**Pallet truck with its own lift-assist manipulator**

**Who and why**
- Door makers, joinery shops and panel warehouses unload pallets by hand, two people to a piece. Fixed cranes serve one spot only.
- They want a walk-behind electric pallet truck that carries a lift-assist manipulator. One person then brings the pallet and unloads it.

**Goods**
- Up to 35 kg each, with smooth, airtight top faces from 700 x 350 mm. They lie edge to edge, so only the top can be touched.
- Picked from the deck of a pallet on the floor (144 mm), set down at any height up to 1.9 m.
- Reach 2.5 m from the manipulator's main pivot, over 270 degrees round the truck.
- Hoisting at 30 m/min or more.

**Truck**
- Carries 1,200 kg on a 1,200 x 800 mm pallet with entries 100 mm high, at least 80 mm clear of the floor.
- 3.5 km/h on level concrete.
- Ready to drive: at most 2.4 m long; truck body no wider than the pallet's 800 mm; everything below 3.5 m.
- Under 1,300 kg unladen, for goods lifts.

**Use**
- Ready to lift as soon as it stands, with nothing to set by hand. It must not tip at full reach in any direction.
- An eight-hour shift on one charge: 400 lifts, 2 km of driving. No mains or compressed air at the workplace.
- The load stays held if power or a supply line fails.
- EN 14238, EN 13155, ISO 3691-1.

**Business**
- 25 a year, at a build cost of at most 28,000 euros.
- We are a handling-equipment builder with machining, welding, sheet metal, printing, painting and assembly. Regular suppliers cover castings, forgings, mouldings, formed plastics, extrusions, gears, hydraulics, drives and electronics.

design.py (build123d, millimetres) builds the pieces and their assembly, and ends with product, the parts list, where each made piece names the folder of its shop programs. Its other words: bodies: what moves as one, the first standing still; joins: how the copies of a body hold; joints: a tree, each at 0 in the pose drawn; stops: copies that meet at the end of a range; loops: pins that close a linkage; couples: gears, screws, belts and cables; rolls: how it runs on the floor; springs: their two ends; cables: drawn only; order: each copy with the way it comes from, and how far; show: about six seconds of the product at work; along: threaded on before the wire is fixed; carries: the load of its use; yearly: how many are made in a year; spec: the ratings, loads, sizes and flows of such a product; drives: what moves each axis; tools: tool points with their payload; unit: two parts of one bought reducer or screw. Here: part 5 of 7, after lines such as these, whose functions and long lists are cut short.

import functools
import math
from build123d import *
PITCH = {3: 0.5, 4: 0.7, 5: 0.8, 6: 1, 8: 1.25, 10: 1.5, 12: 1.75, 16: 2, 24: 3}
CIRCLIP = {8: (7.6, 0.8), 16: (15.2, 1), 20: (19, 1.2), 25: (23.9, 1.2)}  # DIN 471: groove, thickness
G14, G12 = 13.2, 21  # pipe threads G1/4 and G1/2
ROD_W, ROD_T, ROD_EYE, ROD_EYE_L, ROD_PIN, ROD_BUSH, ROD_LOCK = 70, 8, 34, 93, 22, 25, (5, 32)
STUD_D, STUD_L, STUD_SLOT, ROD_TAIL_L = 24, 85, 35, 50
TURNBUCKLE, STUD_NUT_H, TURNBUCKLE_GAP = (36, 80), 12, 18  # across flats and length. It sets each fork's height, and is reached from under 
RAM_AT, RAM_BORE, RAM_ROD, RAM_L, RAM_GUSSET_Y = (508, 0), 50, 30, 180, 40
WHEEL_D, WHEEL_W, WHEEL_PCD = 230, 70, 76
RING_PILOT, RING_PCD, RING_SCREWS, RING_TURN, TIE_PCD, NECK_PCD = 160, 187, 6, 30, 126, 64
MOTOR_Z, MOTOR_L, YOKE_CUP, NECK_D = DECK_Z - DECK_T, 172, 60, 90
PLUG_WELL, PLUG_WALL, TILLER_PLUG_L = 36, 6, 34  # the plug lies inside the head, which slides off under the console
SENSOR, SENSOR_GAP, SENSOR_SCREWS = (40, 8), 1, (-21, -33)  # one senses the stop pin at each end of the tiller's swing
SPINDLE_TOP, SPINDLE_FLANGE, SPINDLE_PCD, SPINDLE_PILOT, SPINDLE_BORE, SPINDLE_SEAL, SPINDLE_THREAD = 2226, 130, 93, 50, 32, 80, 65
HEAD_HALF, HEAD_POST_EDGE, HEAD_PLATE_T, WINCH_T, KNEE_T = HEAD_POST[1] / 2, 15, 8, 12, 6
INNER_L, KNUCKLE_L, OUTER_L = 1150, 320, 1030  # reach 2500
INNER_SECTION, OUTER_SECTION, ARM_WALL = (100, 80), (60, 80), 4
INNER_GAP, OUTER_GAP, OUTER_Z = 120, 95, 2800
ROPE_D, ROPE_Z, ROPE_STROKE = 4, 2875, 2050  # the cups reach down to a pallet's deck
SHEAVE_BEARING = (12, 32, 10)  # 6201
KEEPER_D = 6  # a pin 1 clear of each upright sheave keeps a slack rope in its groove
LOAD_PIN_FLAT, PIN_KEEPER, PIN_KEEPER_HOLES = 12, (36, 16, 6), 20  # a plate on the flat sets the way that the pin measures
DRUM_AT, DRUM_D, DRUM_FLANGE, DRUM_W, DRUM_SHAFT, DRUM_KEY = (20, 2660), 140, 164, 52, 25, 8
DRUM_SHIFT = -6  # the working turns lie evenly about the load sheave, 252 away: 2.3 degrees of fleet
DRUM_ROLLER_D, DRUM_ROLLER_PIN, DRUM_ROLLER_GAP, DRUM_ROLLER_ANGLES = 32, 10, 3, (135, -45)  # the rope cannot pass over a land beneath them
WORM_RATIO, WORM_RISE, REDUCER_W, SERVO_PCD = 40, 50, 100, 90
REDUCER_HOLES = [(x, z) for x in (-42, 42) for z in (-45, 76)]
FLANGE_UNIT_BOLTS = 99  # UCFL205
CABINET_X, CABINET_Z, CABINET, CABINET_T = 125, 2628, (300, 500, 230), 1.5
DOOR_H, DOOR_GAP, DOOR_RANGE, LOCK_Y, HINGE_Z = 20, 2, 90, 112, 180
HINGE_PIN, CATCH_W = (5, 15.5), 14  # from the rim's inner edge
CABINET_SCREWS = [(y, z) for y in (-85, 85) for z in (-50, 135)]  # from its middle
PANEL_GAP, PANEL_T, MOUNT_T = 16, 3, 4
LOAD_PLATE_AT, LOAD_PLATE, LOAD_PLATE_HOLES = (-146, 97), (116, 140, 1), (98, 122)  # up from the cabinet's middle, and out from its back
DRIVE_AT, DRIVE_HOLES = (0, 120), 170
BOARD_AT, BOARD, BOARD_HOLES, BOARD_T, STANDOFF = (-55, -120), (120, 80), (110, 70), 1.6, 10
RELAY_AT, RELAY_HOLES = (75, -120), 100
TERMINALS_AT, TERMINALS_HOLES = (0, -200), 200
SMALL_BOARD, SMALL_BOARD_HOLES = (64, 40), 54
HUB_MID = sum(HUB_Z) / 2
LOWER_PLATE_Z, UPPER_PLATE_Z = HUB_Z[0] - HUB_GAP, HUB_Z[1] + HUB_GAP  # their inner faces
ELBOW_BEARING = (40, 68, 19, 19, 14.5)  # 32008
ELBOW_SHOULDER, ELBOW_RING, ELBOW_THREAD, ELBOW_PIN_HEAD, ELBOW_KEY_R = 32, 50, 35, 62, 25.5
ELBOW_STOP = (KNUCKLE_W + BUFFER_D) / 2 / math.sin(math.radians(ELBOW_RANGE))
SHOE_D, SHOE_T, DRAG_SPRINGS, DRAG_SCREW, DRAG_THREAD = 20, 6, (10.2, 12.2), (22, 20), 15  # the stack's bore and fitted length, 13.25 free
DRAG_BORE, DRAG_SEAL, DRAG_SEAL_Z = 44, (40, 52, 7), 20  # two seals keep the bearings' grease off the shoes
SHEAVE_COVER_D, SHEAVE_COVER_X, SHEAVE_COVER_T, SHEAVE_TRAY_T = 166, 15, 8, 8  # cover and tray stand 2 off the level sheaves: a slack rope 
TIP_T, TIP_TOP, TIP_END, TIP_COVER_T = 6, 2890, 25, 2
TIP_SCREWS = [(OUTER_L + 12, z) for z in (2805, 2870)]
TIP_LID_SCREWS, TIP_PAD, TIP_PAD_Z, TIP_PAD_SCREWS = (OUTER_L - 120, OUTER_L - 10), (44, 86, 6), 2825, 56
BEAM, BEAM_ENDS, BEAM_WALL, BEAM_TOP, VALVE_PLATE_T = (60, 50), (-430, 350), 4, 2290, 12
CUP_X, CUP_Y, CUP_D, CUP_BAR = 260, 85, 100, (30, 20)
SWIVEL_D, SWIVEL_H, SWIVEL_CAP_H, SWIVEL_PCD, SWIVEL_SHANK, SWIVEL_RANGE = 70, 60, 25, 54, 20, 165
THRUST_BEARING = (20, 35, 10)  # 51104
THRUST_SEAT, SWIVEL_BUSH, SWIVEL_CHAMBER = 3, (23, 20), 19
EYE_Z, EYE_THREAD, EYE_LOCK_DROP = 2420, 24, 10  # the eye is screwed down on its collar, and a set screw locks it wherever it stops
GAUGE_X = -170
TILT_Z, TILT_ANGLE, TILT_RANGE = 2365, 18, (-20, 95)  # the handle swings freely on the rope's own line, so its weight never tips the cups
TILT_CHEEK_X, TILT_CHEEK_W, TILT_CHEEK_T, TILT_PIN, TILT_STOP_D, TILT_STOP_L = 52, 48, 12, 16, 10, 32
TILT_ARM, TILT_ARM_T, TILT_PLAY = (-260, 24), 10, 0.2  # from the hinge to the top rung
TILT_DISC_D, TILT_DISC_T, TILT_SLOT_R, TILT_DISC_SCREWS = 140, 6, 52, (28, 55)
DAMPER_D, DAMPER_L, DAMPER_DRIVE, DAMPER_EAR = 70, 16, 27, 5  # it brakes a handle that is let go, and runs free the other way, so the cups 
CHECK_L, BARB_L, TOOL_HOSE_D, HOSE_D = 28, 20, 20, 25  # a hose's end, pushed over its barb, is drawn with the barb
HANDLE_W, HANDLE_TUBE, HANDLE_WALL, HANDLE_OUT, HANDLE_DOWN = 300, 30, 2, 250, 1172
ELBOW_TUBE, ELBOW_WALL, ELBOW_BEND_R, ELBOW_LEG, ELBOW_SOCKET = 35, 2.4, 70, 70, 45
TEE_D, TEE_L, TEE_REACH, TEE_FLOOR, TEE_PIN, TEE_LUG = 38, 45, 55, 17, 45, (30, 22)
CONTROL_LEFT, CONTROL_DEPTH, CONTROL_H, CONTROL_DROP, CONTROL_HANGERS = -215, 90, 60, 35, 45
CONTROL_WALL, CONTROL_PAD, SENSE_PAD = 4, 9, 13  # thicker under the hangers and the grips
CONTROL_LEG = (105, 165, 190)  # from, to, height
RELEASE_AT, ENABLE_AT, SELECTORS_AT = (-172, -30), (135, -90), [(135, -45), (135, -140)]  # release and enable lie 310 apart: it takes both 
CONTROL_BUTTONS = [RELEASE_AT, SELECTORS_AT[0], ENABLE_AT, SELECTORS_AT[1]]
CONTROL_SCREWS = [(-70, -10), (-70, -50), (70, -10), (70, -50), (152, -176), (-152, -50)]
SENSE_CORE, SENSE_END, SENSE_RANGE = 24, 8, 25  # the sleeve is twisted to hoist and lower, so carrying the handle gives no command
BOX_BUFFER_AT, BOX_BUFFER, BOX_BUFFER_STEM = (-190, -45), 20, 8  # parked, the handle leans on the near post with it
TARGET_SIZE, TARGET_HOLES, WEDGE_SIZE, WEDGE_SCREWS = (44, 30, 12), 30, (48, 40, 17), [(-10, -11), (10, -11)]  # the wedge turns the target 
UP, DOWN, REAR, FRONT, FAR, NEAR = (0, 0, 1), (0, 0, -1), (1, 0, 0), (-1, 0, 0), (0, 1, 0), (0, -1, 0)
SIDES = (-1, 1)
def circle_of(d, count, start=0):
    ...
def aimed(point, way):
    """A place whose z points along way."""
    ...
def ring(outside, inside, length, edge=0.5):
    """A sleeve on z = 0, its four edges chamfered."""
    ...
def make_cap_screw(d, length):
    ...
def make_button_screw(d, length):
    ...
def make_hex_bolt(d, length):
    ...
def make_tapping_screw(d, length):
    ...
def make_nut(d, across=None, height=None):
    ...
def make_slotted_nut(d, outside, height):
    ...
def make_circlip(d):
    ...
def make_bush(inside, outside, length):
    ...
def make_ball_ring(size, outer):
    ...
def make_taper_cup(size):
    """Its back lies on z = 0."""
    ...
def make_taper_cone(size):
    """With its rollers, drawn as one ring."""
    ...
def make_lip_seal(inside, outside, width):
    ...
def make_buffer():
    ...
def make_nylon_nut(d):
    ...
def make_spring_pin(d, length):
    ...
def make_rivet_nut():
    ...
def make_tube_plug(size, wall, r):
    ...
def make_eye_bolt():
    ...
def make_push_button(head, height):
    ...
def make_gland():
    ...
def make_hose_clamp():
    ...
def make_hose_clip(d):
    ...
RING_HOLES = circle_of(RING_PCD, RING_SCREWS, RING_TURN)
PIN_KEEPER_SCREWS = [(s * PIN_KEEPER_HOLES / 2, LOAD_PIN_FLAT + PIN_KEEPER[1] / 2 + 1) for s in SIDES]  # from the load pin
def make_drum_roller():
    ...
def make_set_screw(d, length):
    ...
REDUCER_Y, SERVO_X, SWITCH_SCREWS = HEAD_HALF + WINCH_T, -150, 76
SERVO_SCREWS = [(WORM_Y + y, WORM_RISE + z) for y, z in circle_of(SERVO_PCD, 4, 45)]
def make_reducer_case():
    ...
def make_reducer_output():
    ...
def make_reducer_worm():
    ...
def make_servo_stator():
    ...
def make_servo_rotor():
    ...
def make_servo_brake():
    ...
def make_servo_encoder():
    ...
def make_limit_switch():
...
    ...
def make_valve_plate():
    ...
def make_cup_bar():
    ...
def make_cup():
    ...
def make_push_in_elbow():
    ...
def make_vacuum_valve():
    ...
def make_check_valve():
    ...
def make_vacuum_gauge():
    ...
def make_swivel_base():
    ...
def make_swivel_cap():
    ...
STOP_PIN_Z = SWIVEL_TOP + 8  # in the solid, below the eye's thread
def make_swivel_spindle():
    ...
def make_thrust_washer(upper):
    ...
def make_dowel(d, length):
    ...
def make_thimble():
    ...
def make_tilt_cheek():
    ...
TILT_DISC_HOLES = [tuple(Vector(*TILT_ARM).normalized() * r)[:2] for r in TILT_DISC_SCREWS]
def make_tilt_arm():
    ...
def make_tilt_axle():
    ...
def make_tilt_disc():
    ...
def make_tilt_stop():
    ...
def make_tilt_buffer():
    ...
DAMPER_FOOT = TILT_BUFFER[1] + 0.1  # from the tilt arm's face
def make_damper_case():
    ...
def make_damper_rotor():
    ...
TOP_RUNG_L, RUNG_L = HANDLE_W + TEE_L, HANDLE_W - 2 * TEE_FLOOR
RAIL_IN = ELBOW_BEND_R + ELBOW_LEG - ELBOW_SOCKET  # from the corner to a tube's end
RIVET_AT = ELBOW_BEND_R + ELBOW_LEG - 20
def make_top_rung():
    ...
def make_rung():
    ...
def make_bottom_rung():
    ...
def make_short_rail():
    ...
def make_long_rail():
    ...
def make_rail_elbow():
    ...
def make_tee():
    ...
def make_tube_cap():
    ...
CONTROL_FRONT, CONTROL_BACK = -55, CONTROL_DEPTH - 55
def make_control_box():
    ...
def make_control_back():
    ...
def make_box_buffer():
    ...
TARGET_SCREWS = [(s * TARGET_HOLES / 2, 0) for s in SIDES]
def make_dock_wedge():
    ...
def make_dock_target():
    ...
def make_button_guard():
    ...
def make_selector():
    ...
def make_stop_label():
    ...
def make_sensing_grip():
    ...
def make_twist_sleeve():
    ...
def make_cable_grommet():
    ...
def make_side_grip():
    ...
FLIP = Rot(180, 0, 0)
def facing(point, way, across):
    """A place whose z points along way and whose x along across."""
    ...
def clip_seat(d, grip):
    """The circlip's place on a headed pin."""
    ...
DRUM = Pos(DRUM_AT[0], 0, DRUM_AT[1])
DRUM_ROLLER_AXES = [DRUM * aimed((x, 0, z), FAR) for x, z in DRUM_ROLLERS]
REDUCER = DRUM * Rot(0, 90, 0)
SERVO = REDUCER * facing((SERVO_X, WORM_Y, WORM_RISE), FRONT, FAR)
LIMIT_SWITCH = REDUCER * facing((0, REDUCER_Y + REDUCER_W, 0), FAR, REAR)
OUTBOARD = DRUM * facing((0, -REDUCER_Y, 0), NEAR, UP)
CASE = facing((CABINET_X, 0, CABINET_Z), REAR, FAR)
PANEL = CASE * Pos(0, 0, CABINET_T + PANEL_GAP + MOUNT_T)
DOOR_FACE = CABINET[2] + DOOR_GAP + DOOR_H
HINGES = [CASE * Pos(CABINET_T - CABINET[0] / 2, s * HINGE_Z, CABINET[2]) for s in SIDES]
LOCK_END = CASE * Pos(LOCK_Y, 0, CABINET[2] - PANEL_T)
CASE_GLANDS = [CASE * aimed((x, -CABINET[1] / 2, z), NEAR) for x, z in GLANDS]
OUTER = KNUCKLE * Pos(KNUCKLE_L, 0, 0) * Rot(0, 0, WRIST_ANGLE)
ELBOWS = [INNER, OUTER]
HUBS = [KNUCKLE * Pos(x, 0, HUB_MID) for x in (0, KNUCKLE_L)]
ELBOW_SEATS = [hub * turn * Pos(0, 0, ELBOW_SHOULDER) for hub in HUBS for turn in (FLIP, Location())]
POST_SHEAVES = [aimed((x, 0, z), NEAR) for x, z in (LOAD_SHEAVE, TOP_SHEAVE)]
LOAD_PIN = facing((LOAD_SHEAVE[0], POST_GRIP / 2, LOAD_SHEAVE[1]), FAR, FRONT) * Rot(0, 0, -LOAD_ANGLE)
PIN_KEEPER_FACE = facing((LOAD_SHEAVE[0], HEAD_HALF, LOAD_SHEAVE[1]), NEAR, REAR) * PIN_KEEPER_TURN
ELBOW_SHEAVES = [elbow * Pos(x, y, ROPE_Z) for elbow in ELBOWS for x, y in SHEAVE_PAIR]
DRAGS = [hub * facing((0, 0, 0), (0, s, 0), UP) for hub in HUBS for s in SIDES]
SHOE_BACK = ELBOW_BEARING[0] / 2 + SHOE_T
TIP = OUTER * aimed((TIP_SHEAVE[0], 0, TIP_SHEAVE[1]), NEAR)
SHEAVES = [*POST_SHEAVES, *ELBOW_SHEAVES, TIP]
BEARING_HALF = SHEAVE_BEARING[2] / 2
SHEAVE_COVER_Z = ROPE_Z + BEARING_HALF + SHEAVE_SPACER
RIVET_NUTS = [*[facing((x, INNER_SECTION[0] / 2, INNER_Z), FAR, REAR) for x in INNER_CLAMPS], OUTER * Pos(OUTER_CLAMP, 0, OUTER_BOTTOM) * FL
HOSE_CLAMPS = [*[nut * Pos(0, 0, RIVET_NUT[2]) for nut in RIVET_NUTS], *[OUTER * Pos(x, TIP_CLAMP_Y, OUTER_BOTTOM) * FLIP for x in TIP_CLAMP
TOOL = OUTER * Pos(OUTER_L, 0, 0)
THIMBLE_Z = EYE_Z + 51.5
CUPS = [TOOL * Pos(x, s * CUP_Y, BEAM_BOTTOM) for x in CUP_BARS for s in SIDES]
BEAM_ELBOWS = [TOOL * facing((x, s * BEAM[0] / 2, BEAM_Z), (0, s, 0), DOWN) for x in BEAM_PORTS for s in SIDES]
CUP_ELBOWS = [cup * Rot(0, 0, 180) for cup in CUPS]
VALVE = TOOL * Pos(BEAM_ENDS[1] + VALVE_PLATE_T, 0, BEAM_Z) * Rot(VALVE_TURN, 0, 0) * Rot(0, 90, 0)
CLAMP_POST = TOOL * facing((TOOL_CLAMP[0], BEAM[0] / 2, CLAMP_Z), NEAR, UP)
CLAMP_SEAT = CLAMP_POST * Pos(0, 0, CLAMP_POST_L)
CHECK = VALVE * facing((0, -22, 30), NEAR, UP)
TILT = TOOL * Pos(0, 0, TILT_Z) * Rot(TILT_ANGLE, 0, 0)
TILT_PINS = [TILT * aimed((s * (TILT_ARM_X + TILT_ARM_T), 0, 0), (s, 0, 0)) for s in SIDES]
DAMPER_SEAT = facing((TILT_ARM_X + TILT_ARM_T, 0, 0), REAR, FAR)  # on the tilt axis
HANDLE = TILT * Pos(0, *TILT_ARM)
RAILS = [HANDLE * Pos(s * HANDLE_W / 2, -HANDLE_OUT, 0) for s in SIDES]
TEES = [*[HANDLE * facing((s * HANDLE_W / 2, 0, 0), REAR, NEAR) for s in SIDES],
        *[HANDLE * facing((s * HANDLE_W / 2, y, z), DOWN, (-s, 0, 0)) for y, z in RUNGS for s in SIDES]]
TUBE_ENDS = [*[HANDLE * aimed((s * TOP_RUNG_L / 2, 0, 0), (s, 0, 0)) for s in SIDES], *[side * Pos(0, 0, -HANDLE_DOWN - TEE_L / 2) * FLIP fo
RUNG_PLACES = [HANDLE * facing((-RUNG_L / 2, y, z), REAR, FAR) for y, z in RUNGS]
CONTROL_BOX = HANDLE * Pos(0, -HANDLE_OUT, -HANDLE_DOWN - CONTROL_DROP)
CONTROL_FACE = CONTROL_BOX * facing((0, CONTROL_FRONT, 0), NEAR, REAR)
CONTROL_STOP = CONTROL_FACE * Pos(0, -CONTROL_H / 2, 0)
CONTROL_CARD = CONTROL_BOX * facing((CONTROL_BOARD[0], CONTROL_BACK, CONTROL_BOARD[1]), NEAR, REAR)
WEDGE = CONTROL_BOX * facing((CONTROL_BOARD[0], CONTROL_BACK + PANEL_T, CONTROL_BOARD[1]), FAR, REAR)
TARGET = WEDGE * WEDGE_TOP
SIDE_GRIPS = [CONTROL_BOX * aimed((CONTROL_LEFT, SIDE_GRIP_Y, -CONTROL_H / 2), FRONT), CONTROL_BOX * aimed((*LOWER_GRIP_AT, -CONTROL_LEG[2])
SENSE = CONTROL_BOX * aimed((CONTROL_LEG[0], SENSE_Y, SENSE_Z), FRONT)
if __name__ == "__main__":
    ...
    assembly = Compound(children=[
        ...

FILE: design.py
        *[axis * Pos(0, 0, DRUM_SHIFT - (DRUM_W - 1) / 2) * make_drum_roller() for axis in DRUM_ROLLER_AXES],  # Drum roller
        *[axis * Pos(0, 0, -60) * make_dowel(DRUM_ROLLER_PIN, 120) for axis in DRUM_ROLLER_AXES],  # Drum roller pin
        REDUCER * make_reducer_case(),  # Reducer case-1
        DRUM * make_reducer_output(),  # Reducer output-1
        REDUCER * make_reducer_worm(),  # Reducer worm-1
        *[REDUCER * aimed((x, REDUCER_Y + REDUCER_W, z), FAR) * make_cap_screw(8, 110) for x, z in REDUCER_HOLES],  # Reducer screw
        SERVO * make_servo_stator(),  # Servo stator-1
        SERVO * make_servo_rotor(),  # Servo rotor-1
        SERVO * make_servo_brake(),  # Servo brake-1
        SERVO * make_servo_encoder(),  # Servo encoder-1
        *[SERVO * Pos(x, y, 8) * make_cap_screw(5, 16) for x, y in circle_of(SERVO_PCD, 4, 45)],  # Servo screw
        LIMIT_SWITCH * make_limit_switch(),  # Limit switch-1
        LIMIT_SWITCH * make_limit_switch_shaft(),  # Limit switch shaft-1
        *[LIMIT_SWITCH * Pos(s * SWITCH_SCREWS / 2, 0, 4) * make_cap_screw(5, 12) for s in SIDES],  # Limit switch screw
        OUTBOARD * make_flange_unit(),  # Outboard housing-1
        OUTBOARD * make_flange_insert(),  # Outboard insert-1
        OUTBOARD * aimed((DRUM_SHAFT / 2 + 6, 0, 31.5), REAR) * make_set_screw(6, 6),  # Insert screw-1
        *[OUTBOARD * Pos(s * FLANGE_UNIT_BOLTS / 2, 0, 13) * make_hex_bolt(12, 25) for s in SIDES],  # Outboard bolt
        *[sheave * make_sheave() for sheave in SHEAVES],  # Sheave
        *[sheave * Pos(0, 0, -BEARING_HALF) * make_ball_ring(SHEAVE_BEARING, True) for sheave in SHEAVES],  # Sheave outer ring
        *[sheave * Pos(0, 0, -BEARING_HALF) * make_ball_ring(SHEAVE_BEARING, False) for sheave in SHEAVES],  # Sheave inner ring
        *[sheave * turn * Pos(0, 0, HEAD_HALF) * make_post_spacer() for sheave in POST_SHEAVES for turn in (FLIP, Location())],  # Post spacer
        LOAD_PIN * make_load_pin(),  # Load pin-1
        LOAD_PIN * Pos(0, 0, -LOAD_PIN_L) * FLIP * make_nylon_nut(10),  # Load pin nut-1
        PIN_KEEPER_FACE * make_pin_keeper(),  # Pin keeper-1
        *[PIN_KEEPER_FACE * Pos(x, y, -PIN_KEEPER[2]) * FLIP * make_cap_screw(5, 16) for x, y in PIN_KEEPER_SCREWS],  # Pin keeper screw
        POST_SHEAVES[1] * FLIP * Pos(0, 0, POST_GRIP / 2) * make_hex_bolt(12, 120),  # Top sheave bolt-1
        POST_SHEAVES[1] * Pos(0, 0, POST_GRIP / 2) * make_nylon_nut(12),  # Post nut-1

        CASE * make_cabinet(),  # Cabinet-1
        CASE * Pos(-CABINET[0] / 2, 0, 0) * make_load_plate(),  # Load plate-1
        *[CASE * aimed((-CABINET[0] / 2 - LOAD_PLATE[2], y, z), FRONT) * make_tapping_screw(2.9, 9.5) for y, z in LOAD_PLATE_SCREWS],  # Load plate screw
        CASE * Pos(0, 0, DOOR_FACE) * Rot(0, 180, 0) * make_cabinet_door(),  # Cabinet door-1
        *[hinge * make_hinge_leaf() for hinge in HINGES],  # Hinge leaf
        *[hinge * make_hinge_eye() for hinge in HINGES],  # Hinge eye
        CASE * Pos(CABINET[0] / 2 - CABINET_T, 0, CABINET[2] - PANEL_T) * make_door_catch(),  # Door catch-1
        CASE * Pos(CABINET[0] / 2 - CABINET_T - CATCH_W / 2, 10, CABINET[2]) * make_door_buffer(),  # Door buffer-1
        CASE * Pos(LOCK_Y, 0, DOOR_FACE) * make_door_lock(),  # Door lock-1
        CASE * Pos(LOCK_Y, 0, DOOR_FACE) * make_lock_insert(),  # Lock insert-1
        CASE * Pos(LOCK_Y, 0, DOOR_FACE - CABINET_T) * FLIP * make_nut(22, 27, 6),  # Lock nut-1
        LOCK_END * make_lock_cam(),  # Lock cam-1
        LOCK_END * Pos(0, 0, -3) * FLIP * make_hex_bolt(6, 10),  # Cam screw-1
        PANEL * Pos(0, 0, -MOUNT_T) * make_mounting_panel(),  # Mounting panel-1
        *[CASE * Pos(x, y, CABINET_T) * make_panel_spacer() for x, y in CABINET_SCREWS],  # Panel spacer
        *[PANEL * Pos(x, y, 0) * make_cap_screw(8, 12) for x, y in CABINET_SCREWS],  # Cabinet screw
        PANEL * Pos(*DRIVE_AT, 0) * make_servo_drive(),  # Servo drive-1
        PANEL * Pos(*RELAY_AT, 0) * make_safety_relay(),  # Safety relay-1
        PANEL * Pos(*TERMINALS_AT, 0) * Rot(0, 0, 90) * make_terminal_strip(),  # Terminal strip-1
        *[PANEL * Pos(x, y, 4) * make_cap_screw(4, 10) for x, y in DRIVE_SCREWS + RELAY_SCREWS + TERMINAL_SCREWS],  # Panel screw
        *[PANEL * Pos(x, y, 0) * make_standoff() for x, y in BOARD_SCREWS],  # Board standoff
        PANEL * Pos(*BOARD_AT, STANDOFF) * make_io_board(),  # IO board-1
        *[PANEL * Pos(x, y, STANDOFF + BOARD_T) * make_cap_screw(3, 6) for x, y in BOARD_SCREWS],  # Board screw
        *[gland * make_gland() for gland in CASE_GLANDS],  # Cabinet gland
        *[gland * Pos(0, 0, -CABINET_T) * FLIP * make_nut(20, 24, 5) for gland in CASE_GLANDS],  # Cabinet gland nut

        *[hub * make_elbow_hub() for hub in HUBS],  # Elbow hub
        *[HUBS[0] * Pos(0, 0, s * KNUCKLE_PLATE_Z) * make_knuckle_plate() for s in SIDES],  # Knuckle plate
        *[HUBS[0] * Pos(KNUCKLE_L / 2, s * KNUCKLE_WEB_Y, 0) * make_knuckle_web() for s in SIDES],  # Knuckle web
        *[drag * make_drag_shoe() for drag in DRAGS],  # Drag shoe
        *[drag * Pos(0, 0, SHOE_BACK) * make_drag_springs() for drag in DRAGS],  # Drag springs
        *[drag * Pos(0, 0, SHOE_BACK + DRAG_SPRINGS[1] + DRAG_SCREW[1]) * make_set_screw(*DRAG_SCREW) for drag in DRAGS],  # Drag screw
        *[hub * turn * Pos(0, 0, DRAG_SEAL_Z) * make_lip_seal(*DRAG_SEAL) for hub in HUBS for turn in (FLIP, Location())],  # Drag seal
        *[seat * make_taper_cup(ELBOW_BEARING) for seat in ELBOW_SEATS],  # Elbow cup
        *[seat * make_taper_cone(ELBOW_BEARING) for seat in ELBOW_SEATS],  # Elbow cone
        *[seat * Pos(0, 0, ELBOW_BEARING[2] + 7.5) * FLIP * make_lip_seal(ELBOW_RING, ELBOW_BEARING[1], 7) for seat in ELBOW_SEATS],  # Elbow seal
        *[elbow * Pos(0, 0, HUB_MID + ELBOW_CONE) * make_elbow_ring() for elbow in ELBOWS],  # Elbow ring
        *[elbow * Pos(0, 0, ELBOW_NUT_Z) * make_elbow_sleeve() for elbow in ELBOWS],  # Elbow sleeve
        *[elbow * Pos(0, 0, PLATE_TOP) * make_elbow_pin() for elbow in ELBOWS],  # Elbow pin
        *[elbow * Pos(ELBOW_KEY_R, 0, PLATE_TOP - 10) * make_spring_pin(5, 16) for elbow in ELBOWS],  # Elbow key
        *[elbow * Pos(0, 0, ELBOW_NUT_Z) * FLIP * make_slotted_nut(ELBOW_THREAD, 52, 8) for elbow in ELBOWS],  # Elbow nut
        *[elbow * Pos(ELBOW_STOP, 0, LOWER_PLATE_Z) * make_elbow_stop() for elbow in ELBOWS],  # Elbow stop
        *[elbow * Pos(ELBOW_STOP, 0, LOWER_PLATE_Z) * make_buffer() for elbow in ELBOWS],  # Elbow buffer
        *[elbow * Pos(0, 0, PLATE_TOP) * make_sheave_tray() for elbow in ELBOWS],  # Sheave tray
        *[sheave * turn * Pos(0, 0, BEARING_HALF) * make_sheave_spacer() for sheave in ELBOW_SHEAVES for turn in (FLIP, Location())],  # Sheave spacer
        *[elbow * Pos(0, 0, SHEAVE_COVER_Z) * make_sheave_cover() for elbow in ELBOWS],  # Sheave cover
        *[sheave * Pos(0, 0, SHEAVE_COVER_Z + SHEAVE_COVER_T - ROPE_Z) * make_hex_bolt(12, 45) for sheave in ELBOW_SHEAVES],  # Sheave bolt

        OUTER * facing((OUTER_START, 0, OUTER_Z), REAR, FAR) * make_outer_arm(),  # Outer arm-1
        OUTER * Pos(OUTER_GAP, 0, 0) * make_outer_arm_end(),  # Outer arm end-1
        OUTER * facing((OUTER_END, 0, OUTER_Z), REAR, FAR) * make_tube_plug(OUTER_SECTION, ARM_WALL, 2 * ARM_WALL),  # Arm plug-1
        OUTER * Pos(0, 0, UPPER_PLATE_Z) * make_outer_upper_plate(),  # Outer upper plate-1
        OUTER * Pos(0, 0, LOWER_PLATE_Z) * make_outer_lower_plate(),  # Outer lower plate-1
        *[OUTER * Pos(0, s * (TIP_HALF - TIP_T / 2), 0) * make_tip_cheek() for s in SIDES],  # Tip cheek
        *[TIP * turn * Pos(0, 0, BEARING_HALF) * make_tip_spacer() for turn in (FLIP, Location())],  # Tip spacer
        TIP * Pos(0, 0, TIP_HALF) * make_hex_bolt(12, 90),  # Tip bolt-1
        TIP * FLIP * Pos(0, 0, TIP_HALF) * make_nylon_nut(12),  # Tip nut-1
        OUTER * aimed((TIP_KEEPER[0], -35, TIP_KEEPER[1]), FAR) * make_spring_pin(KEEPER_D, 70),  # Tip keeper-1
        OUTER * make_tip_cover(),  # Tip cover-1
        *[OUTER * aimed((x, s * (TIP_HALF + TIP_COVER_T), z), (0, s, 0)) * make_button_screw(5, 8) for s in SIDES for x, z in TIP_SCREWS],  # Tip cover screw
        OUTER * Pos(0, 0, TIP_TOP) * make_tip_lid(),  # Tip lid-1
        *[OUTER * Pos(x, y, TIP_TOP + TIP_COVER_T) * make_button_screw(3, 8) for x, y in TIP_LID_HOLES],  # Tip lid screw
        OUTER * Pos(TIP_COVER_X, 0, 0) * make_tip_pad(),  # Tip pad-1
        *[OUTER * aimed((TIP_COVER_X + TIP_PAD[2], y, z), REAR) * make_tapping_screw(4.2, 13) for y, z in TIP_PAD_HOLES],  # Tip pad screw
        OUTER * make_rope_guide(),  # Rope guide-1
        *[OUTER * aimed((x, s * TIP_HALF, z), (0, s, 0)) * make_button_screw(5, 25) for s in SIDES for x, z in GUIDE_SCREWS],  # Rope guide screw
        OUTER * Pos(0, 0, OUTER_TOP) * make_hose_rest(),  # Hose rest-1
        OUTER * Pos(0, 0, OUTER_BOTTOM) * make_hose_tab(),  # Hose tab-1
        *[nut * make_rivet_nut() for nut in RIVET_NUTS],  # Rivet nut
        *[clamp * make_hose_clamp() for clamp in HOSE_CLAMPS],  # Hose clamp

        TOOL * Pos(0, 0, THIMBLE_Z) * make_thimble(),  # Thimble-1
        TOOL * Pos(0, 0, EYE_Z) * make_eye_bolt(),  # Rope eye-1
        TOOL * aimed((0, -12, EYE_Z - EYE_LOCK_DROP), NEAR) * make_set_screw(4, 6),  # Eye lock screw-1
        TOOL * Pos(0, 0, THRUST_Z) * make_swivel_spindle(),  # Swivel spindle-1
        TOOL * Pos(0, 0, THRUST_Z) * make_thrust_washer(False),  # Shaft washer-1
        TOOL * Pos(0, 0, THRUST_Z + THRUST_BEARING[2] / 2) * make_thrust_washer(True),  # Housing washer-1
        TOOL * aimed((0, SWIVEL_SHANK / 2, STOP_PIN_Z), NEAR) * make_spring_pin(5, 36),  # Swivel dowel-1
        TOOL * facing((0, 0, BEAM_Z), REAR, FAR) * make_beam(),  # Beam-1
        TOOL * Pos(BEAM_ENDS[0], 0, BEAM_Z) * make_beam_end(),  # Beam end-1
        TOOL * Pos(BEAM_ENDS[1], 0, BEAM_Z) * make_valve_plate(),  # Valve plate-1
        *[TOOL * Pos(x, 0, BEAM_BOTTOM) * make_cup_bar() for x in CUP_BARS],  # Cup bar
        *[cup * Pos(0, 0, -CUP_BAR[1]) * make_cup() for cup in CUPS],  # Cup
        *[place * make_push_in_elbow() for place in CUP_ELBOWS + BEAM_ELBOWS],  # Push-in elbow
        VALVE * make_vacuum_valve(),  # Vacuum valve-1
        CHECK * make_check_valve(),  # Check valve-1
        CHECK * Pos(0, 0, CHECK_L + 4) * make_hose_clip(TOOL_HOSE_D),  # Tool hose clip-1
        TOOL * Pos(GAUGE_X, 0, BEAM_TOP) * make_vacuum_gauge(),  # Vacuum gauge-1
        CLAMP_POST * make_clamp_post(),  # Clamp post-1
        CLAMP_SEAT * make_clamp_stud(),  # Clamp stud-1
        CLAMP_SEAT * make_swivel_clamp(),  # Tool hose clamp-1
        TOOL * Pos(0, 0, BEAM_TOP) * make_swivel_base(),  # Swivel base-1
        TOOL * Pos(0, 0, BEAM_TOP + SWIVEL_H) * make_swivel_cap(),  # Swivel cap-1
        TOOL * Pos(0, 0, SWIVEL_TOP - SWIVEL_BUSH[1] - 0.5) * make_bush(SWIVEL_SHANK, *SWIVEL_BUSH),  # Swivel bush-1
        *[TOOL * Pos(x, y, SWIVEL_TOP - 7) * make_cap_screw(6, 30) for x, y in circle_of(SWIVEL_PCD, 4, 45)],  # Swivel screw
        TOOL * Pos(0, SWIVEL_STOP_R, SWIVEL_TOP - 12) * make_spring_pin(5, 32),  # Swivel stop-1
        *[TOOL * Pos(s * TILT_CHEEK_X, 0, 0) * make_tilt_cheek() for s in SIDES],  # Tilt cheek
        *[TOOL * aimed((s * TILT_CHEEK_X - TILT_CHEEK_T / 2, 0, TILT_Z), REAR) * make_bush(TILT_PIN, TILT_PIN + 2, TILT_CHEEK_T) for s in SIDES],  # Tilt bush
        TOOL * Pos(0, 0, TILT_Z) * DAMPER_SEAT * Pos(0, -TILT_SLOT_R, DAMPER_FOOT) * make_tilt_stop(),  # Tilt stop-1
        TOOL * Pos(0, 0, TILT_Z) * DAMPER_SEAT * Pos(0, -TILT_SLOT_R, 0) * make_tilt_buffer(),  # Tilt buffer-1
        TOOL * Pos(0, 0, TILT_Z) * DAMPER_SEAT * make_damper_case(),  # Damper case-1
        TOOL * Pos(0, 0, TILT_Z) * DAMPER_SEAT * Pos(0, -TILT_SLOT_R, DAMPER_FOOT + DAMPER_EAR) * make_cap_screw(6, 12),  # Damper ear screw-1

        *[pin * make_tilt_axle() for pin in TILT_PINS],  # Tilt axle
        *[pin * clip_seat(TILT_PIN, TILT_GRIP) * make_circlip(TILT_PIN) for pin in TILT_PINS],  # Tilt circlip
        *[TILT * Pos(s * (TILT_ARM_X + TILT_ARM_T / 2), 0, 0) * make_tilt_arm() for s in SIDES],  # Tilt arm
        HANDLE * aimed((-TOP_RUNG_L / 2, 0, 0), REAR) * make_top_rung(),  # Top rung-1
        TILT * Pos(TILT_ARM_X + TILT_ARM_T, 0, 0) * make_tilt_disc(),  # Tilt disc-1
        *[TILT * aimed((TILT_ARM_X + TILT_ARM_T + TILT_DISC_T, y, z), REAR) * make_button_screw(6, 12) for y, z in TILT_DISC_HOLES],  # Tilt disc screw
        TILT * DAMPER_SEAT * make_damper_rotor(),  # Damper rotor-1
        TILT * DAMPER_SEAT * Pos(0, 0, DAMPER_FOOT + DAMPER_L) * make_cap_screw(6, 30),  # Damper screw-1
        *[tee * make_tee() for tee in TEES],  # Tee
        *[side * facing((0, RAIL_IN, 0), FAR, REAR) * make_short_rail() for side in RAILS],  # Short rail
        *[side * facing((0, 0, -RAIL_IN), DOWN, REAR) * make_long_rail() for side in RAILS],  # Long rail
        *[side * make_rail_elbow() for side in RAILS],  # Rail elbow
        *[side * aimed((ELBOW_TUBE / 2, y, z), REAR) * make_tapping_screw(4.2, 9.5) for side in RAILS for y, z in ((RIVET_AT, 0), (0, -RIVET_AT))],  # Rail screw
        *[tee * aimed((TEE_PIN, 0.5 - TEE_D / 2, 0), NEAR) * make_tapping_screw(4.2, 9.5) for tee in TEES[:2]],  # Tee screw
        *[rung * make_rung() for rung in RUNG_PLACES[:-1]],  # Rung
        RUNG_PLACES[-1] * make_bottom_rung(),  # Bottom rung-1
        *[end * make_tube_cap() for end in TUBE_ENDS],  # Tube cap
        *[CONTROL_BOX * Pos(s * CONTROL_HANGERS, 0, CONTROL_DROP + HANDLE_TUBE / 2) * make_cap_screw(6, 70) for s in SIDES],  # Hanger screw
        *[CONTROL_BOX * Pos(s * CONTROL_HANGERS, 0, -CONTROL_PAD) * FLIP * ring(18, 6.4, 1.6, 0) for s in SIDES],  # Hanger washer
        *[CONTROL_BOX * Pos(s * CONTROL_HANGERS, 0, -CONTROL_PAD - 1.6) * FLIP * make_nylon_nut(6) for s in SIDES],  # Hanger nut
        CONTROL_BOX * make_control_box(),  # Control box-1
        CONTROL_BOX * Pos(0, CONTROL_BACK, 0) * make_control_back(),  # Control back-1
        CONTROL_BOX * aimed((BOX_BUFFER_AT[0], CONTROL_BACK + PANEL_T, BOX_BUFFER_AT[1]), FAR) * make_box_buffer(),  # Box buffer-1
        WEDGE * make_dock_wedge(),  # Dock wedge-1
        *[WEDGE * aimed((x, y, -PANEL_T), DOWN) * make_tapping_screw(4.2, 16) for x, y in WEDGE_SCREWS],  # Wedge screw
        TARGET * make_dock_target(),  # Dock target-1
        *[TARGET * Pos(x, y, TARGET_SIZE[2] - 6) * make_tapping_screw(4.2, 16) for x, y in TARGET_SCREWS],  # Target screw
        *[CONTROL_BOX * aimed((x, CONTROL_BACK + PANEL_T, z), FAR) * make_tapping_screw(3.5, 16) for x, z in CONTROL_SCREWS],  # Control screw

        *[CONTROL_CARD * Pos(s * SMALL_BOARD_HOLES / 2, 0, 0) * make_standoff() for s in SIDES],  # Handle standoff
        CONTROL_CARD * Pos(0, 0, STANDOFF) * make_input_board(),  # Handle board-1
        *[CONTROL_CARD * Pos(s * SMALL_BOARD_HOLES / 2, 0, STANDOFF + BOARD_T) * make_cap_screw(3, 6) for s in SIDES],  # Handle board screw
        CONTROL_STOP * make_stop_label(),  # Stop label-1
        CONTROL_STOP * Pos(0, 0, 1) * make_push_button(38, 36),  # Stop button-1
        CONTROL_FACE * Pos(*RELEASE_AT, 0) * make_button_guard(),  # Release guard-1
        CONTROL_FACE * Pos(*RELEASE_AT, 1) * make_push_button(28, 18),  # Release button-1
        CONTROL_FACE * Pos(*ENABLE_AT, 0) * make_push_button(28, 18),  # Enable button-1
        *[CONTROL_FACE * Pos(x, z, 0) * make_selector() for x, z in SELECTORS_AT],  # Selector
        *[CONTROL_FACE * Pos(x, z, -CONTROL_WALL) * FLIP * make_nut(22, 27, 6) for x, z in [(0, -CONTROL_H / 2), *CONTROL_BUTTONS]],  # Button nut
        SENSE * make_sensing_grip(),  # Sensing grip-1
        SENSE * Pos(0, 0, SENSE_END + 0.1) * make_twist_sleeve(),  # Twist sleeve-1
        SENSE * Pos(0, 0, -SENSE_PAD) * FLIP * make_nut(16, height=8),  # Grip nut-1
        CONTROL_BOX * Pos(CONTROL_LEG[0] + 5, 22, 0) * make_cable_grommet(),  # Cable grommet-1
        *[grip * make_side_grip() for grip in SIDE_GRIPS],  # Side grip
        *[grip * Pos(0, 0, -CONTROL_PAD) * FLIP * make_nylon_nut(8) for grip in SIDE_GRIPS],  # Side grip nut
    ])


# ---------------------------------------------------------------- bill of materials
# Every screw that goes into a tapped hole in metal is set with medium thread locker, and every pipe thread with sealant
S235, S355, C45, ALLOY, SHEET, STAINLESS = "mild steel S235", "structural steel S355", "steel C45", "alloy steel 42CrMo4", "steel DC01", "stainless steel 304"
ALUMINIUM, TUBE, ACETAL = "aluminium 6061-T6", "aluminium 6063-T6", "acetal (POM)"
BLACK, WHITE, GREY, ZINC, BRIGHT, SILVER = "#141414 paint", "#cfcec6 paint", "#5a5754 paint", "zinc steel", "steel", "aluminium"
ORANGE, DARK, RED, RUBBER = "#d2441a plastic", "#29292b plastic", "#b3151c plastic", "black rubber"


def made(material, finish, **more):
    return {"material": material, "finish": finish, **more}


def standard(name):
    return {"bought": name}


def bought(name, material, finish, grams, *threads):
    return {"bought": name, "material": material, "finish": finish, "grams": grams, **({"threads": list(threads)} if threads else {})}


def thread(male, d, start, way, length, pitch=None):
    return {"male": male, "d": d, "pitch": pitch or PITCH[d], "from": list(start), "to": list(Vector(start) + Vector(way) * length)}


def tapped(d, places, z, way, length):
    return [thread(False, d, (x, y, z), way, length) for x, y in places]


def stud(d, length, pitch=None):
    return thread(True, d, (0, 0, 0), DOWN, length, pitch)


def lock_nut(name, d, height, pitch, grams, material="PA6", finish=DARK):
    return bought(name, material, finish, grams, thread(False, d, (0, 0, 0), UP, height, pitch))


def button(name, finish, grams=45):
    return bought(name, "PA6", finish, grams, stud(22, 16, 1))


def circlip(d, grams):
    groove, t = CIRCLIP[d]
    return bought(f"shaft circlip DIN 471 {d} x {t:g}, groove {groove:g} x {t + 0.1:g}", "spring steel", "blackened steel", grams)


def bush(size, grams):
    return bought(f"steel-backed wrapped bush ISO 3547 {size}, PTFE lined", "steel", "bronze", grams)


def spring_pin(d, length, grams):
    return bought(f"slotted spring pin ISO 8752 {d} x {length}", "spring steel", "blackened steel", grams)


def weld_stud(hand):
    return bought(f"weld-on stud M24 x 85, {hand} hand, S355", "steel", BRIGHT, 290, thread(True, STUD_D, (0, 0, STUD_L), DOWN, STUD_L - STUD_SLOT))


CASTOR, STRUT_NAME, CYLINDER = "spring-loaded swivel castor 100 x 40, 400 kg, spring 110 N/mm preloaded to 1.75 kN, travel 10", "gas spring 22/10, 800 N, with eyes", "hydraulic cylinder 50/30 x 120, single acting"
GEARBOX, TRACTION = "spur and bevel gearbox 29.4:1 with its steering bearing", "AC traction motor 24 V 1 kW with speed sensor and 8 N m spring brake"
WORM_GEAR, SERVO_NAME = "worm gear reducer size 50, 40:1, with keyed shaft", "servo motor 48 V 750 W with 4 N m spring brake and absolute encoder"
LOAD_ROLLER, FLANGE_UNIT, HINGE = "polyurethane load roller 82 x 70 with sealed bearings", "flange bearing unit UCFL205", "concealed weld-on cabinet hinge"
THROTTLE, ROTARY_SWITCH = "butterfly throttle 5 V with Hall sensor and centring spring", "rotary limit switch 24 V 2 A, two cams"
CABINET_LOCK, STABILISER = "quarter-turn cabinet lock 22 with a detent", "low fixed castor 60 x 40 with a cast nylon roller, 600 kg"
TWIST_GRIP, DAMPER = "twist grip 5 V with Hall sensor, centring spring and hand sensor", "one-way rotary damper 70, 9 N m s, with a hexagon drive"
SWIVEL_CLAMP = "swivelling rubber-lined hose clamp 50, M8"
BUFFER = bought("rubber sleeve 28 x 19.4 x 20, 90 Shore A", "rubber NBR", RUBBER, 8)
GLAND, GLAND_NUT = bought("cable gland M20 x 1.5", "PA6", "grey plastic", 10, stud(20, 9, 1.5)), lock_nut("gland nut M20 x 1.5", 20, 5, 1.5, 2)
PANEL_NUT, SMALL_PANEL_NUT = lock_nut("panel nut M22 x 1", 22, 6, 1, 3), lock_nut("panel nut M16 x 1", 16, 4, 1, 0.5)
STANDOFF_POST = bought("hexagon standoff M3 x 10, male and female", "brass", "brass", 2, stud(3, 6), thread(False, 3, (0, 0, STANDOFF), DOWN, 7))
INPUT_BOARD = made("FR4", "green", folder="input_board")

PIECES = {  # name: (count, what it is)
    "Bulkhead": (1, made(S355, BLACK)),
    "Deck": (1, made(S355, BLACK)),
    "Chassis web": (2, made(S355, BLACK)),
    "Castor shelf": (2, made(S355, BLACK)),
    "Skirt": (1, made(S235, BLACK)),
    "Bumper strip": (1, made(S235, BLACK)),
    "Track": (2, made(S355, BLACK)),
    "Guide cheek": (2, made(S355, BLACK)),
    "Guide stay": (2, made(S355, BLACK)),
    "Guide bar": (2, made(C45, "chrome")),
    "Guide screw": (2, standard("ISO4762 M16x40")),
    "Castor plate": (2, bought(CASTOR, "steel", ZINC, 1750)),
    "Castor plunger": (2, bought(CASTOR, "steel", ZINC, 790)),
    "Castor spring": (2, bought(CASTOR, "spring steel", "blackened steel", 370)),
    "Castor fork": (2, bought(CASTOR, "steel", ZINC, 600)),
    "Castor wheel": (2, bought(CASTOR, "polyurethane", "#8a6a48 plastic", 700)),
    "Castor screw": (8, standard("ISO4762 M10x16")),
    "Ram barrel": (1, bought(CYLINDER, "steel", BLACK, 1900, thread(False, 12, (0, 0, 0), UP, 18))),
    "Ram rod": (1, bought(CYLINDER, "steel", "chrome", 1000, thread(False, 12, (0, 0, RAM_L), DOWN, 22))),
    "Ram foot screw": (1, standard("ISO10642 M12x30")),
    "Ram head screw": (1, standard("ISO4762 M12x40")),
    "Power pack": (1, bought("hydraulic power pack 24 V 1.2 kW, 3.3 l/min, with check and lowering valve, and a relief valve set to 160 bar", "steel", BLACK, 8000)),
    "Pack screw": (4, standard("ISO4762 M8x20")),
    "Traction controller": (1, bought("AC traction controller 24 V 150 A with key input, contactor, brake, pump, valve and horn outputs, a 1 A supply for tiller and sensors, and interlock inputs", "aluminium", DARK, 1200)),
    "Contactor": (1, bought("main contactor 24 V 125 A", "PA6", DARK, 450)),
    "Controller screw": (6, standard("ISO4762 M6x20")),
    "Horn": (1, bought("horn 24 V 1.5 A with M6 stud", "steel", BLACK, 180, stud(6, 12))),
    "Fork sensor": (1, bought("inductive sensor 26 x 12 x 40, 24 V, range 4", "PBT-GF30", "black plastic", 25)),
    "Fork sensor screw": (2, standard("ISO4762 M4x20")),
    "Steering stop": (2, made(S355, BLACK)),
    "Steering buffer": (2, BUFFER),
    "Slewing ring": (1, bought(GEARBOX, "steel", BRIGHT, 3000, *tapped(8, RING_HOLES, 0, DOWN, 25))),
    "Ring screw": (6, standard("ISO4762 M8x35")),
    "Drive gearbox": (1, bought(GEARBOX, "cast iron", BLACK, 12000, *tapped(8, circle_of(TIE_PCD, 4, 45), MOTOR_Z, DOWN, 20))),
    "Drive hub": (1, bought(GEARBOX, "steel", BRIGHT, 2500, *tapped(10, circle_of(WHEEL_PCD, 5), 5, UP, 14.9))),
    "Bevel shaft": (1, bought(GEARBOX, "steel", BRIGHT, 1050)),
    "Drive pinion": (1, bought(GEARBOX, "steel", BRIGHT, 150)),
    "Drive wheel": (1, bought("polyurethane drive wheel 230 x 70", "polyurethane", "#6b4a2c plastic", 6000)),
    "Wheel screw": (5, standard("ISO4762 M10x20")),
    "Traction stator": (1, bought(TRACTION, "steel", SILVER, 9500, *tapped(8, circle_of(TIE_PCD, 4), MOTOR_L, DOWN, 16))),
    "Traction rotor": (1, bought(TRACTION, "steel", BRIGHT, 3500)),
    "Traction brake": (1, bought(TRACTION, "steel", ZINC, 1700)),
    "Motor screw": (4, standard("ISO4762 M8x180")),
    "Steering yoke": (1, made(S355, BLACK)),
    "Yoke screw": (4, standard("ISO4762 M8x80")),
    "Steering head": (1, made(S355, BLACK)),
    "Steering screw": (4, standard("ISO4762 M8x45")),
    "Tiller plug": (1, bought("panel socket M20 x 1.5 with its keyed plug, 12 poles, 24 V 2 A", "PA6", "black plastic", 35, thread(True, 20, (0, 0, -PLUG_WALL), DOWN, 8, 1.5))),
    "Tiller plug nut": (1, GLAND_NUT),
    "Tiller lug": (2, made(S355, BLACK)),
    "Tiller bush": (2, bush("16 x 18 x 12", 5)),
    "Tiller cheek": (2, made(S235, BLACK)),
    "Tiller arm": (1, made(S235, BLACK)),
    "Clip screw": (1, standard("ISO7380 M4x8")),
    "Tiller pin": (1, made(C45, "blackened steel")),
    "Tiller circlip": (1, circlip(16, 1)),
    "Strut pin": (2, bought("hardened headed pin 8 x 82, 58 HRC, with a groove for DIN 471", "steel", "blackened steel", 37)),
    "Strut circlip": (2, circlip(8, 0.2)),
    "Strut dowel": (1, standard("ISO2338 8x60")),
    "Tiller sensor": (2, bought("inductive sensor 8 x 8 x 40, 24 V, range 2, with two M3 threads", "zinc", "nickel", 14, *[thread(False, 3, (x, -SENSOR[1] / 2, 0), FAR, SENSOR[1]) for x in SENSOR_SCREWS])),
    "Sensor screw": (4, standard("ISO10642 M3x16")),
    "Strut body": (1, bought(STRUT_NAME, "steel", BLACK, 220)),
    "Strut rod": (1, bought(STRUT_NAME, "steel", "chrome", 110)),
    "Tiller head": (1, made("PA12", DARK)),
    "Tiller head screw": (1, standard("ISO4762 M6x75")),
    "Tiller head nut": (1, standard("ISO7040 M6")),
    "Tiller cover": (1, made("PA12", DARK)),
    "Tiller cover screw": (5, standard("TAPPING 3.5x16")),
    "Tiller board": (1, INPUT_BOARD),
    "Tiller board screw": (2, standard("TAPPING 2.9x9.5")),
    "Reversing button": (1, bought("belly reversing switch 24 V 1 A", "PA6", RED, 50, stud(16, 26, 1))),
    "Reversing nut": (1, SMALL_PANEL_NUT),
    "Lift button": (1, bought("lift and lower rocker button 24 V 1 A, two make contacts", "PA6", RED, 8, stud(16, 22, 1))),
    "Lift button nut": (1, SMALL_PANEL_NUT),
    "Horn button": (2, bought("push button 16, 24 V 1 A", "PA6", "#4a4a4c plastic", 8, stud(16, 22, 1))),
    "Horn button nut": (2, SMALL_PANEL_NUT),
    "Throttle body": (1, bought(THROTTLE, "PA6", DARK, 25)),
    "Throttle shaft": (1, bought(THROTTLE, "steel", BRIGHT, 100)),
    "Butterfly": (2, bought(THROTTLE, "PA6", "#4a4a4c plastic", 20)),
    "Hood": (1, made("ABS", ORANGE)),
    "Hood screw": (2, standard("ISO4762 M6x12")),
    "Hood plug": (1, bought("hole plug 40", "LDPE", "#77777a plastic", 6)),
    "Console": (1, made("PA12", DARK)),
    "Console screw": (4, standard("TAPPING 4.2x16")),
    "Disconnect button": (1, button("emergency disconnect button 24 V 6 A, two break contacts", RED, 70)),
    "Disconnect nut": (1, PANEL_NUT),
    "Key switch": (1, button("key switch 24 V 10 A", DARK)),
    "Battery gauge": (1, button("battery discharge indicator 24 V for a 22 hole", DARK, 20)),
    "Console nut": (2, PANEL_NUT),

    "Fork": (2, made(S355, BLACK)),
    "Fork nose": (2, made(S355, BLACK)),
    "Fork tip": (2, made(S355, BLACK)),
    "Fork rib": (4, made(S355, BLACK)),
    "Bridge": (1, made(S355, BLACK)),
    "Foot plate": (2, made(S235, BLACK)),
    "Side plate": (2, made(S235, BLACK)),
    "Front wall": (1, made(S235, BLACK)),
    "Rear wall": (1, made(S355, BLACK)),
    "Box floor": (1, made(S235, BLACK)),
    "Battery stop": (2, made(S235, BLACK)),
    "Lid tab": (2, made(S235, BLACK)),
    "Lid tab screw": (4, standard("ISO7380 M6x16")),
    "Guide lug": (4, made(S355, BLACK)),
    "Guide bush": (4, bush("40 x 44 x 20", 45)),
    "Ram bracket": (1, made(S355, BLACK)),
    "Ram gusset": (2, made(S355, BLACK)),
    "Stabiliser shim": (2, made(S235, ZINC)),
    "Stabiliser fork": (2, bought(STABILISER, "steel", ZINC, 500)),
    "Stabiliser roller": (2, bought(STABILISER, "PA6", "black plastic", 125)),
    "Stabiliser bolt": (4, standard("ISO4017 M10x25")),
    "Battery": (1, bought("lead-acid traction battery 24 V 300 Ah, 3 PzS, in its tray", "steel", "#232427 paint", 250000)),
    "Battery lid": (1, made("ABS", ORANGE)),
    "Lid mat": (1, made("rubber EPDM", "#2c2c2e rubber")),
    "Plug bar": (1, made(S235, BLACK)),
    "Bar grommet": (1, bought("open ribbed tube bush 40 x 20", "LDPE", "black plastic", 3)),
    "Battery plug": (1, bought("battery plug and socket DIN 43589, 160 A", "PA6", "black plastic", 450)),
    "Branch fuse": (1, bought("fuse box 32 V with a 125 A and a 50 A bolt-down fuse, a 7.5 A blade fuse and a minus busbar", "PA6", "black plastic", 160)),
    "Plug screw": (4, standard("ISO4762 M4x16")),

    "Wheel arm": (4, made(S355, BLACK)),
    "Arm tie": (2, made(S355, BLACK)),
    "Pivot tube": (2, made(S355, BLACK)),
    "Pivot bush": (8, bush("25 x 28 x 15", 14)),
    "Lever": (2, made(S355, BLACK)),
    "Crank arm": (2, made(S355, BLACK)),
    "Follower pin": (2, made(S355, BLACK)),
    "Follower roller": (2, made(C45, BRIGHT)),  # it rolls on its pin, but is listed with the crank
    "Follower bush": (2, bush("25 x 28 x 20", 19)),
    "Follower circlip": (2, circlip(25, 2)),
    "Pivot pin": (4, made(ALLOY, "blackened steel")),
    "Pivot circlip": (4, circlip(25, 2)),
    "Pull rod": (2, made(S355, BLACK)),
    "Rod tail": (2, made(S355, BLACK)),
    "Rod eye": (4, made(S355, BLACK)),
    "Right-hand stud": (2, weld_stud("right")),
    "Left-hand stud": (2, weld_stud("left")),
    "Turnbuckle": (2, bought("hexagon turnbuckle DIN 1479 M24", "steel", ZINC, 420, *tapped(STUD_D, [(0, 0)], 0, UP, TURNBUCKLE[1]))),
    "Right-hand nut": (2, lock_nut("thin nut ISO 4035 M24", STUD_D, STUD_NUT_H, PITCH[STUD_D], 63, "steel", ZINC)),
    "Left-hand nut": (2, lock_nut("thin nut ISO 4035 M24, left hand", STUD_D, STUD_NUT_H, PITCH[STUD_D], 63, "steel", ZINC)),
    "Rod bush": (8, bush("22 x 25 x 15", 12)),
    "Rod pin": (4, made(ALLOY, "blackened steel")),
    "Rod lock": (4, spring_pin(*ROD_LOCK, 3)),
    "Bogie pin": (2, made(C45, "blackened steel")),
    "Bogie circlip": (2, circlip(16, 1)),
    "Bogie plate": (4, made(S355, BLACK)),
    "Bogie screw": (8, standard("ISO10642 M10x25")),
    "Roller axle": (4, made(C45, "blackened steel")),
    "Roller bearings": (4, bought(LOAD_ROLLER, "steel", BRIGHT, 130)),
    "Roller": (4, bought(LOAD_ROLLER, "polyurethane", "#a07c5a plastic", 750)),

    "Column base": (1, made(S235, BLACK)),
    "Column screw": (8, standard("ISO4762 M16x40")),
    "Column foot": (2, made(S235, BLACK)),
    "Foot front": (1, made(S235, BLACK)),
    "Near post": (1, made(S355, BLACK)),
    "Far post": (1, made(S355, BLACK)),
    "Column cap": (1, made(S235, BLACK)),
    "Cross web": (1, made(S235, GREY)),
    "Housing rail": (2, made(S235, BLACK)),
    "Dock cladding": (1, made(STAINLESS, GREY)),
    "Outer cladding": (1, made(STAINLESS, GREY)),
    "Inner cladding": (2, made(STAINLESS, GREY)),
    "Housing cover": (1, made(STAINLESS, GREY)),
    "Housing screw": (4, standard("ISO7380 M5x12")),
    "Vacuum pump": (1, bought("rotary vane vacuum pump 24 V 370 W, 10 m3/h", "aluminium", "grey paint", 13000, thread(False, G12, (0, 75, 185), DOWN, 20, 1.814))),
    "Vacuum filter": (1, bought("vacuum filter G1/2 with check valve", "PC", "clear", 250, stud(G12, 14, 1.814))),
    "Vacuum tank": (1, bought("vacuum reservoir 14 l with feet and two hose spigots", "steel", "grey paint", 6500)),
    "Hose clip": (3, bought("worm drive hose clip DIN 3017, 16-27 x 9", "stainless steel", "stainless steel", 12)),
    "Tank screw": (4, standard("ISO4762 M6x12")),
    "Pump screw": (4, standard("ISO4762 M8x35")),
    "Converter": (1, bought("DC converter 24 V to 48 V 1500 W with remote enable, fuses, terminals and pump relay", "aluminium", SILVER, 3000)),
    "Converter screw": (4, standard("ISO4762 M6x20")),
    "Lifting eye": (2, bought("DIN 580 eye bolt M12", "steel", ZINC, 180, stud(12, 20))),  # for the bare column only
    "Post grommet": (1, bought("grommet for a 12 hole in a 6 wall, bore 6", "rubber CR", RUBBER, 1)),
    "Dock switch": (1, bought("coded safety switch 24 V 0.3 A, two channels, with holding magnet 500 N, 30 N without power", "PBT-GF30", "black plastic", 190)),
    "Dock screw": (2, standard("ISO4762 M5x20")),

    "Pedestal": (1, made(S355, BLACK)),
    "Pedestal flange": (1, made(S355, BLACK)),
    "Pedestal screw": (8, standard("ISO4762 M16x45")),
    "Brake disc": (1, made(S355, "blackened steel")),
    "Disc screw": (6, standard("ISO10642 M6x20")),
    "Slew seal": (1, bought("shaft seal 80 x 100 x 10", "rubber NBR", RUBBER, 35)),
    "Slew stop": (2, made(S355, "blackened steel")),
    "Slew buffer": (2, BUFFER),
    "Slew sensor": (1, bought("inductive safety sensor M12 x 1, 24 V, range 4", "brass", "nickel", 25, stud(12, 50, 1))),
    "Slew sensor nut": (2, lock_nut("sensor nut M12 x 1", 12, 4, 1, 4, "brass", "nickel")),
    "Slew cup": (2, bought("taper roller bearing 30214", "steel", BRIGHT, 450)),
    "Slew cone": (2, bought("taper roller bearing 30214", "steel", BRIGHT, 800)),
    "Spindle": (1, made(C45, "blackened steel")),
    "Slew nut": (1, lock_nut("self-locking slotted nut M65 x 2", SPINDLE_THREAD, 12, 2, 200, "steel", BRIGHT)),

    "Head foot": (1, made(S355, WHITE)),
    "Head screw": (6, standard("ISO4762 M12x45")),
    "Slew flag": (1, standard("ISO4762 M10x20")),
    "Head gusset": (2, made(S235, WHITE)),
    "Head post": (1, made(S355, WHITE)),
    "Post plug": (1, bought("ribbed tube plug 120 x 100", "LDPE", "white plastic", 55)),
    "Post keeper": (2, spring_pin(6, 100, 14)),
    "Pad sleeve": (1, made(S235, WHITE)),
    "Brake pad": (1, bought("moulded friction puck 20 x 22, friction 0.4 on steel", "bakelite", "#4a3b30 plastic", 14)),
    "Slew knob": (1, bought("star knob 60, M12 x 40", "PA6", "black plastic", 90, stud(12, 40))),
    "Inner arm": (1, made(S355, WHITE)),
    "Knee plate": (2, made(S235, WHITE)),
    "Chain": (1, bought("stowage chain 2.4 x 580 with split ring and snap hook", "steel", ZINC, 80)),
    "Inner upper plate": (1, made(S355, WHITE)),
    "Inner lower plate": (1, made(S355, WHITE)),
    "Inner arm end": (1, made(S235, WHITE)),
    "Elbow cheek": (4, made(S235, WHITE)),
    "Near winch plate": (1, made(S235, GREY)),
    "Far winch plate": (1, made(S235, GREY)),
    "Cabinet bracket": (1, made(S235, GREY)),
    "Winch bolt": (4, standard("ISO4017 M10x25")),
    "Drum": (1, made(ALUMINIUM, SILVER)),
    "Drum key": (1, bought("parallel key DIN 6885 A 8 x 7 x 74", "steel", BRIGHT, 30)),
    "Drum screw": (1, standard("ISO4026 M6x10")),
    "Rope screw": (1, standard("ISO4026 M6x10")),
    "Drum roller": (2, made(ACETAL, "white plastic")),
    "Drum roller pin": (2, standard("ISO2338 10x120")),
    "Reducer case": (1, bought(WORM_GEAR, "aluminium", GREY, 2900, *[thread(False, 5, (SERVO_X, y, z), REAR, 13) for y, z in SERVO_SCREWS],
                               *[thread(False, 5, (s * SWITCH_SCREWS / 2, REDUCER_Y + REDUCER_W, 0), NEAR, 12) for s in SIDES])),
    "Reducer output": (1, bought(WORM_GEAR, "steel", BRIGHT, 1750)),
    "Reducer worm": (1, bought(WORM_GEAR, "steel", BRIGHT, 720)),
    "Reducer screw": (4, standard("ISO4762 M8x110")),
    "Servo stator": (1, bought(SERVO_NAME, "aluminium", BLACK, 1700)),
    "Servo rotor": (1, bought(SERVO_NAME, "steel", BRIGHT, 1100)),
    "Servo brake": (1, bought(SERVO_NAME, "steel", BLACK, 700)),
    "Servo encoder": (1, bought(SERVO_NAME, "aluminium", BLACK, 150)),
    "Servo screw": (4, standard("ISO4762 M5x16")),
    "Limit switch": (1, bought(ROTARY_SWITCH, "PA6", DARK, 150)),
    "Limit switch shaft": (1, bought(ROTARY_SWITCH, "steel", BRIGHT, 14)),
    "Limit switch screw": (2, standard("ISO4762 M5x12")),
    "Outboard housing": (1, bought(FLANGE_UNIT, "cast iron", "#8d8d8a paint", 500)),
    "Outboard insert": (1, bought(FLANGE_UNIT, "steel", BRIGHT, 130, thread(False, 6, (17, 0, 31.5), FRONT, 4.5))),
    "Insert screw": (1, standard("ISO4026 M6x6")),
    "Outboard bolt": (2, standard("ISO4017 M12x25")),
    "Sheave": (7, made(C45, "blackened steel")),
    "Sheave outer ring": (7, standard("BEARING 6201")),
    "Sheave inner ring": (7, standard("BEARING 6201")),
    "Post spacer": (4, made(STAINLESS, "stainless steel")),
    "Load pin": (1, bought("load measuring pin 12 x 104, measuring square to its keeper flat, 2 kN, 2 mV/V", "stainless steel", "stainless steel", 240, thread(True, 10, (0, 0, -LOAD_PIN_L), DOWN, 15))),
    "Load pin nut": (1, standard("ISO7040 M10")),
    "Pin keeper": (1, made(STAINLESS, "stainless steel")),
    "Pin keeper screw": (2, standard("ISO4762 M5x16")),
    "Top sheave bolt": (1, standard("ISO4017 M12x120")),
    "Post nut": (1, standard("ISO7040 M12")),

    "Cabinet": (1, made(SHEET, WHITE)),
    "Load plate": (1, made("aluminium 5052-H32", SILVER)),
    "Load plate screw": (4, standard("TAPPING 2.9x9.5")),
    "Cabinet door": (1, made(SHEET, WHITE)),
    "Hinge leaf": (2, bought(HINGE, "steel", WHITE, 85)),
    "Hinge eye": (2, bought(HINGE, "steel", WHITE, 22)),
    "Door catch": (1, made(S235, WHITE)),
    "Door buffer": (1, bought("self-adhesive rubber buffer 10 x 21", "rubber NR", RUBBER, 2)),
    "Door lock": (1, bought(CABINET_LOCK, "zinc", "black plastic", 70, stud(22, 18, 1))),
    "Lock insert": (1, bought(CABINET_LOCK, "zinc", "black plastic", 20, thread(False, 6, (0, 0, -LOCK_L), UP, 10))),
    "Lock nut": (1, PANEL_NUT),
    "Lock cam": (1, bought("cam 32 for a quarter-turn lock", "steel", ZINC, 15)),  # it sits on a square, drawn round
    "Cam screw": (1, standard("ISO4017 M6x10")),
    "Mounting panel": (1, made(S235, ZINC)),
    "Panel spacer": (4, bought("hexagon standoff M8 x 16, male and female", "steel", ZINC, 30, stud(8, 10), thread(False, 8, (0, 0, PANEL_GAP), DOWN, 12))),
    "Cabinet screw": (4, standard("ISO4762 M8x12")),
    "Servo drive": (1, bought("servo drive 48 V 20 A, peak 60 A, with safe torque off, limit inputs and braking resistor", "aluminium", DARK, 1300)),
    "Safety relay": (1, bought("safety relay 24 V, two channels, three contacts 6 A", "PA6", "yellow plastic", 300)),
    "Terminal strip": (1, bought("terminal strip, 14 ways, 57 A, with fuses", "PA6", "grey plastic", 300)),
    "Panel screw": (6, standard("ISO4762 M4x10")),
    "Board standoff": (4, STANDOFF_POST),
    "IO board": (1, made("FR4", "green")),
    "Board screw": (4, standard("ISO4762 M3x6")),
    "Cabinet gland": (7, GLAND),
    "Cabinet gland nut": (7, GLAND_NUT),

    "Elbow hub": (2, made(S355, WHITE)),
    "Knuckle plate": (2, made(S355, WHITE)),
    "Knuckle web": (2, made(S235, WHITE)),
    "Drag shoe": (4, bought("steel-backed friction shoe 20 for a 40 shaft, friction 0.4 on steel", "bakelite", "#4a3b30 plastic", 6)),
    "Drag springs": (4, bought("disc spring stack DIN 2093 A 20, five pairs, 13.25 free", "spring steel", "blackened steel", 20)),
    "Drag screw": (4, bought("flat point set screw M22 x 1.5 x 20 with nylon locking patch", "steel", ZINC, 48, stud(*DRAG_SCREW, 1.5))),
    "Drag seal": (4, bought("shaft seal 40 x 52 x 7", "rubber NBR", RUBBER, 8)),
    "Elbow cup": (4, bought("taper roller bearing 32008", "steel", BRIGHT, 65)),
    "Elbow cone": (4, bought("taper roller bearing 32008", "steel", BRIGHT, 205)),
    "Elbow seal": (4, bought("shaft seal 50 x 68 x 7", "rubber NBR", RUBBER, 15)),
    "Elbow ring": (2, made(STAINLESS, "stainless steel")),
    "Elbow sleeve": (2, made(STAINLESS, "stainless steel")),
    "Elbow pin": (2, made(C45, ZINC)),
    "Elbow key": (2, spring_pin(5, 16, 1.6)),
    "Elbow nut": (2, lock_nut("self-locking slotted nut M35 x 1.5", ELBOW_THREAD, 8, 1.5, 70, "steel", ZINC)),
    "Elbow stop": (2, made(S355, WHITE)),
    "Elbow buffer": (2, BUFFER),
    "Sheave tray": (2, made(ALUMINIUM, WHITE)),
    "Sheave spacer": (8, made(STAINLESS, "stainless steel")),
    "Sheave cover": (2, made(S235, BLACK)),
    "Sheave bolt": (4, standard("ISO4017 M12x45")),

    "Outer arm": (1, made(S355, WHITE)),
    "Outer arm end": (1, made(S235, WHITE)),
    "Arm plug": (1, bought("ribbed tube plug 60 x 80", "LDPE", "white plastic", 25)),
    "Outer upper plate": (1, made(S355, WHITE)),
    "Outer lower plate": (1, made(S355, WHITE)),
    "Tip cheek": (2, made(S235, WHITE)),
    "Tip spacer": (2, made(STAINLESS, "stainless steel")),
    "Tip bolt": (1, standard("ISO4017 M12x90")),
    "Tip nut": (1, standard("ISO7040 M12")),
    "Tip keeper": (1, spring_pin(6, 70, 10)),
    "Tip cover": (1, made(SHEET, WHITE)),
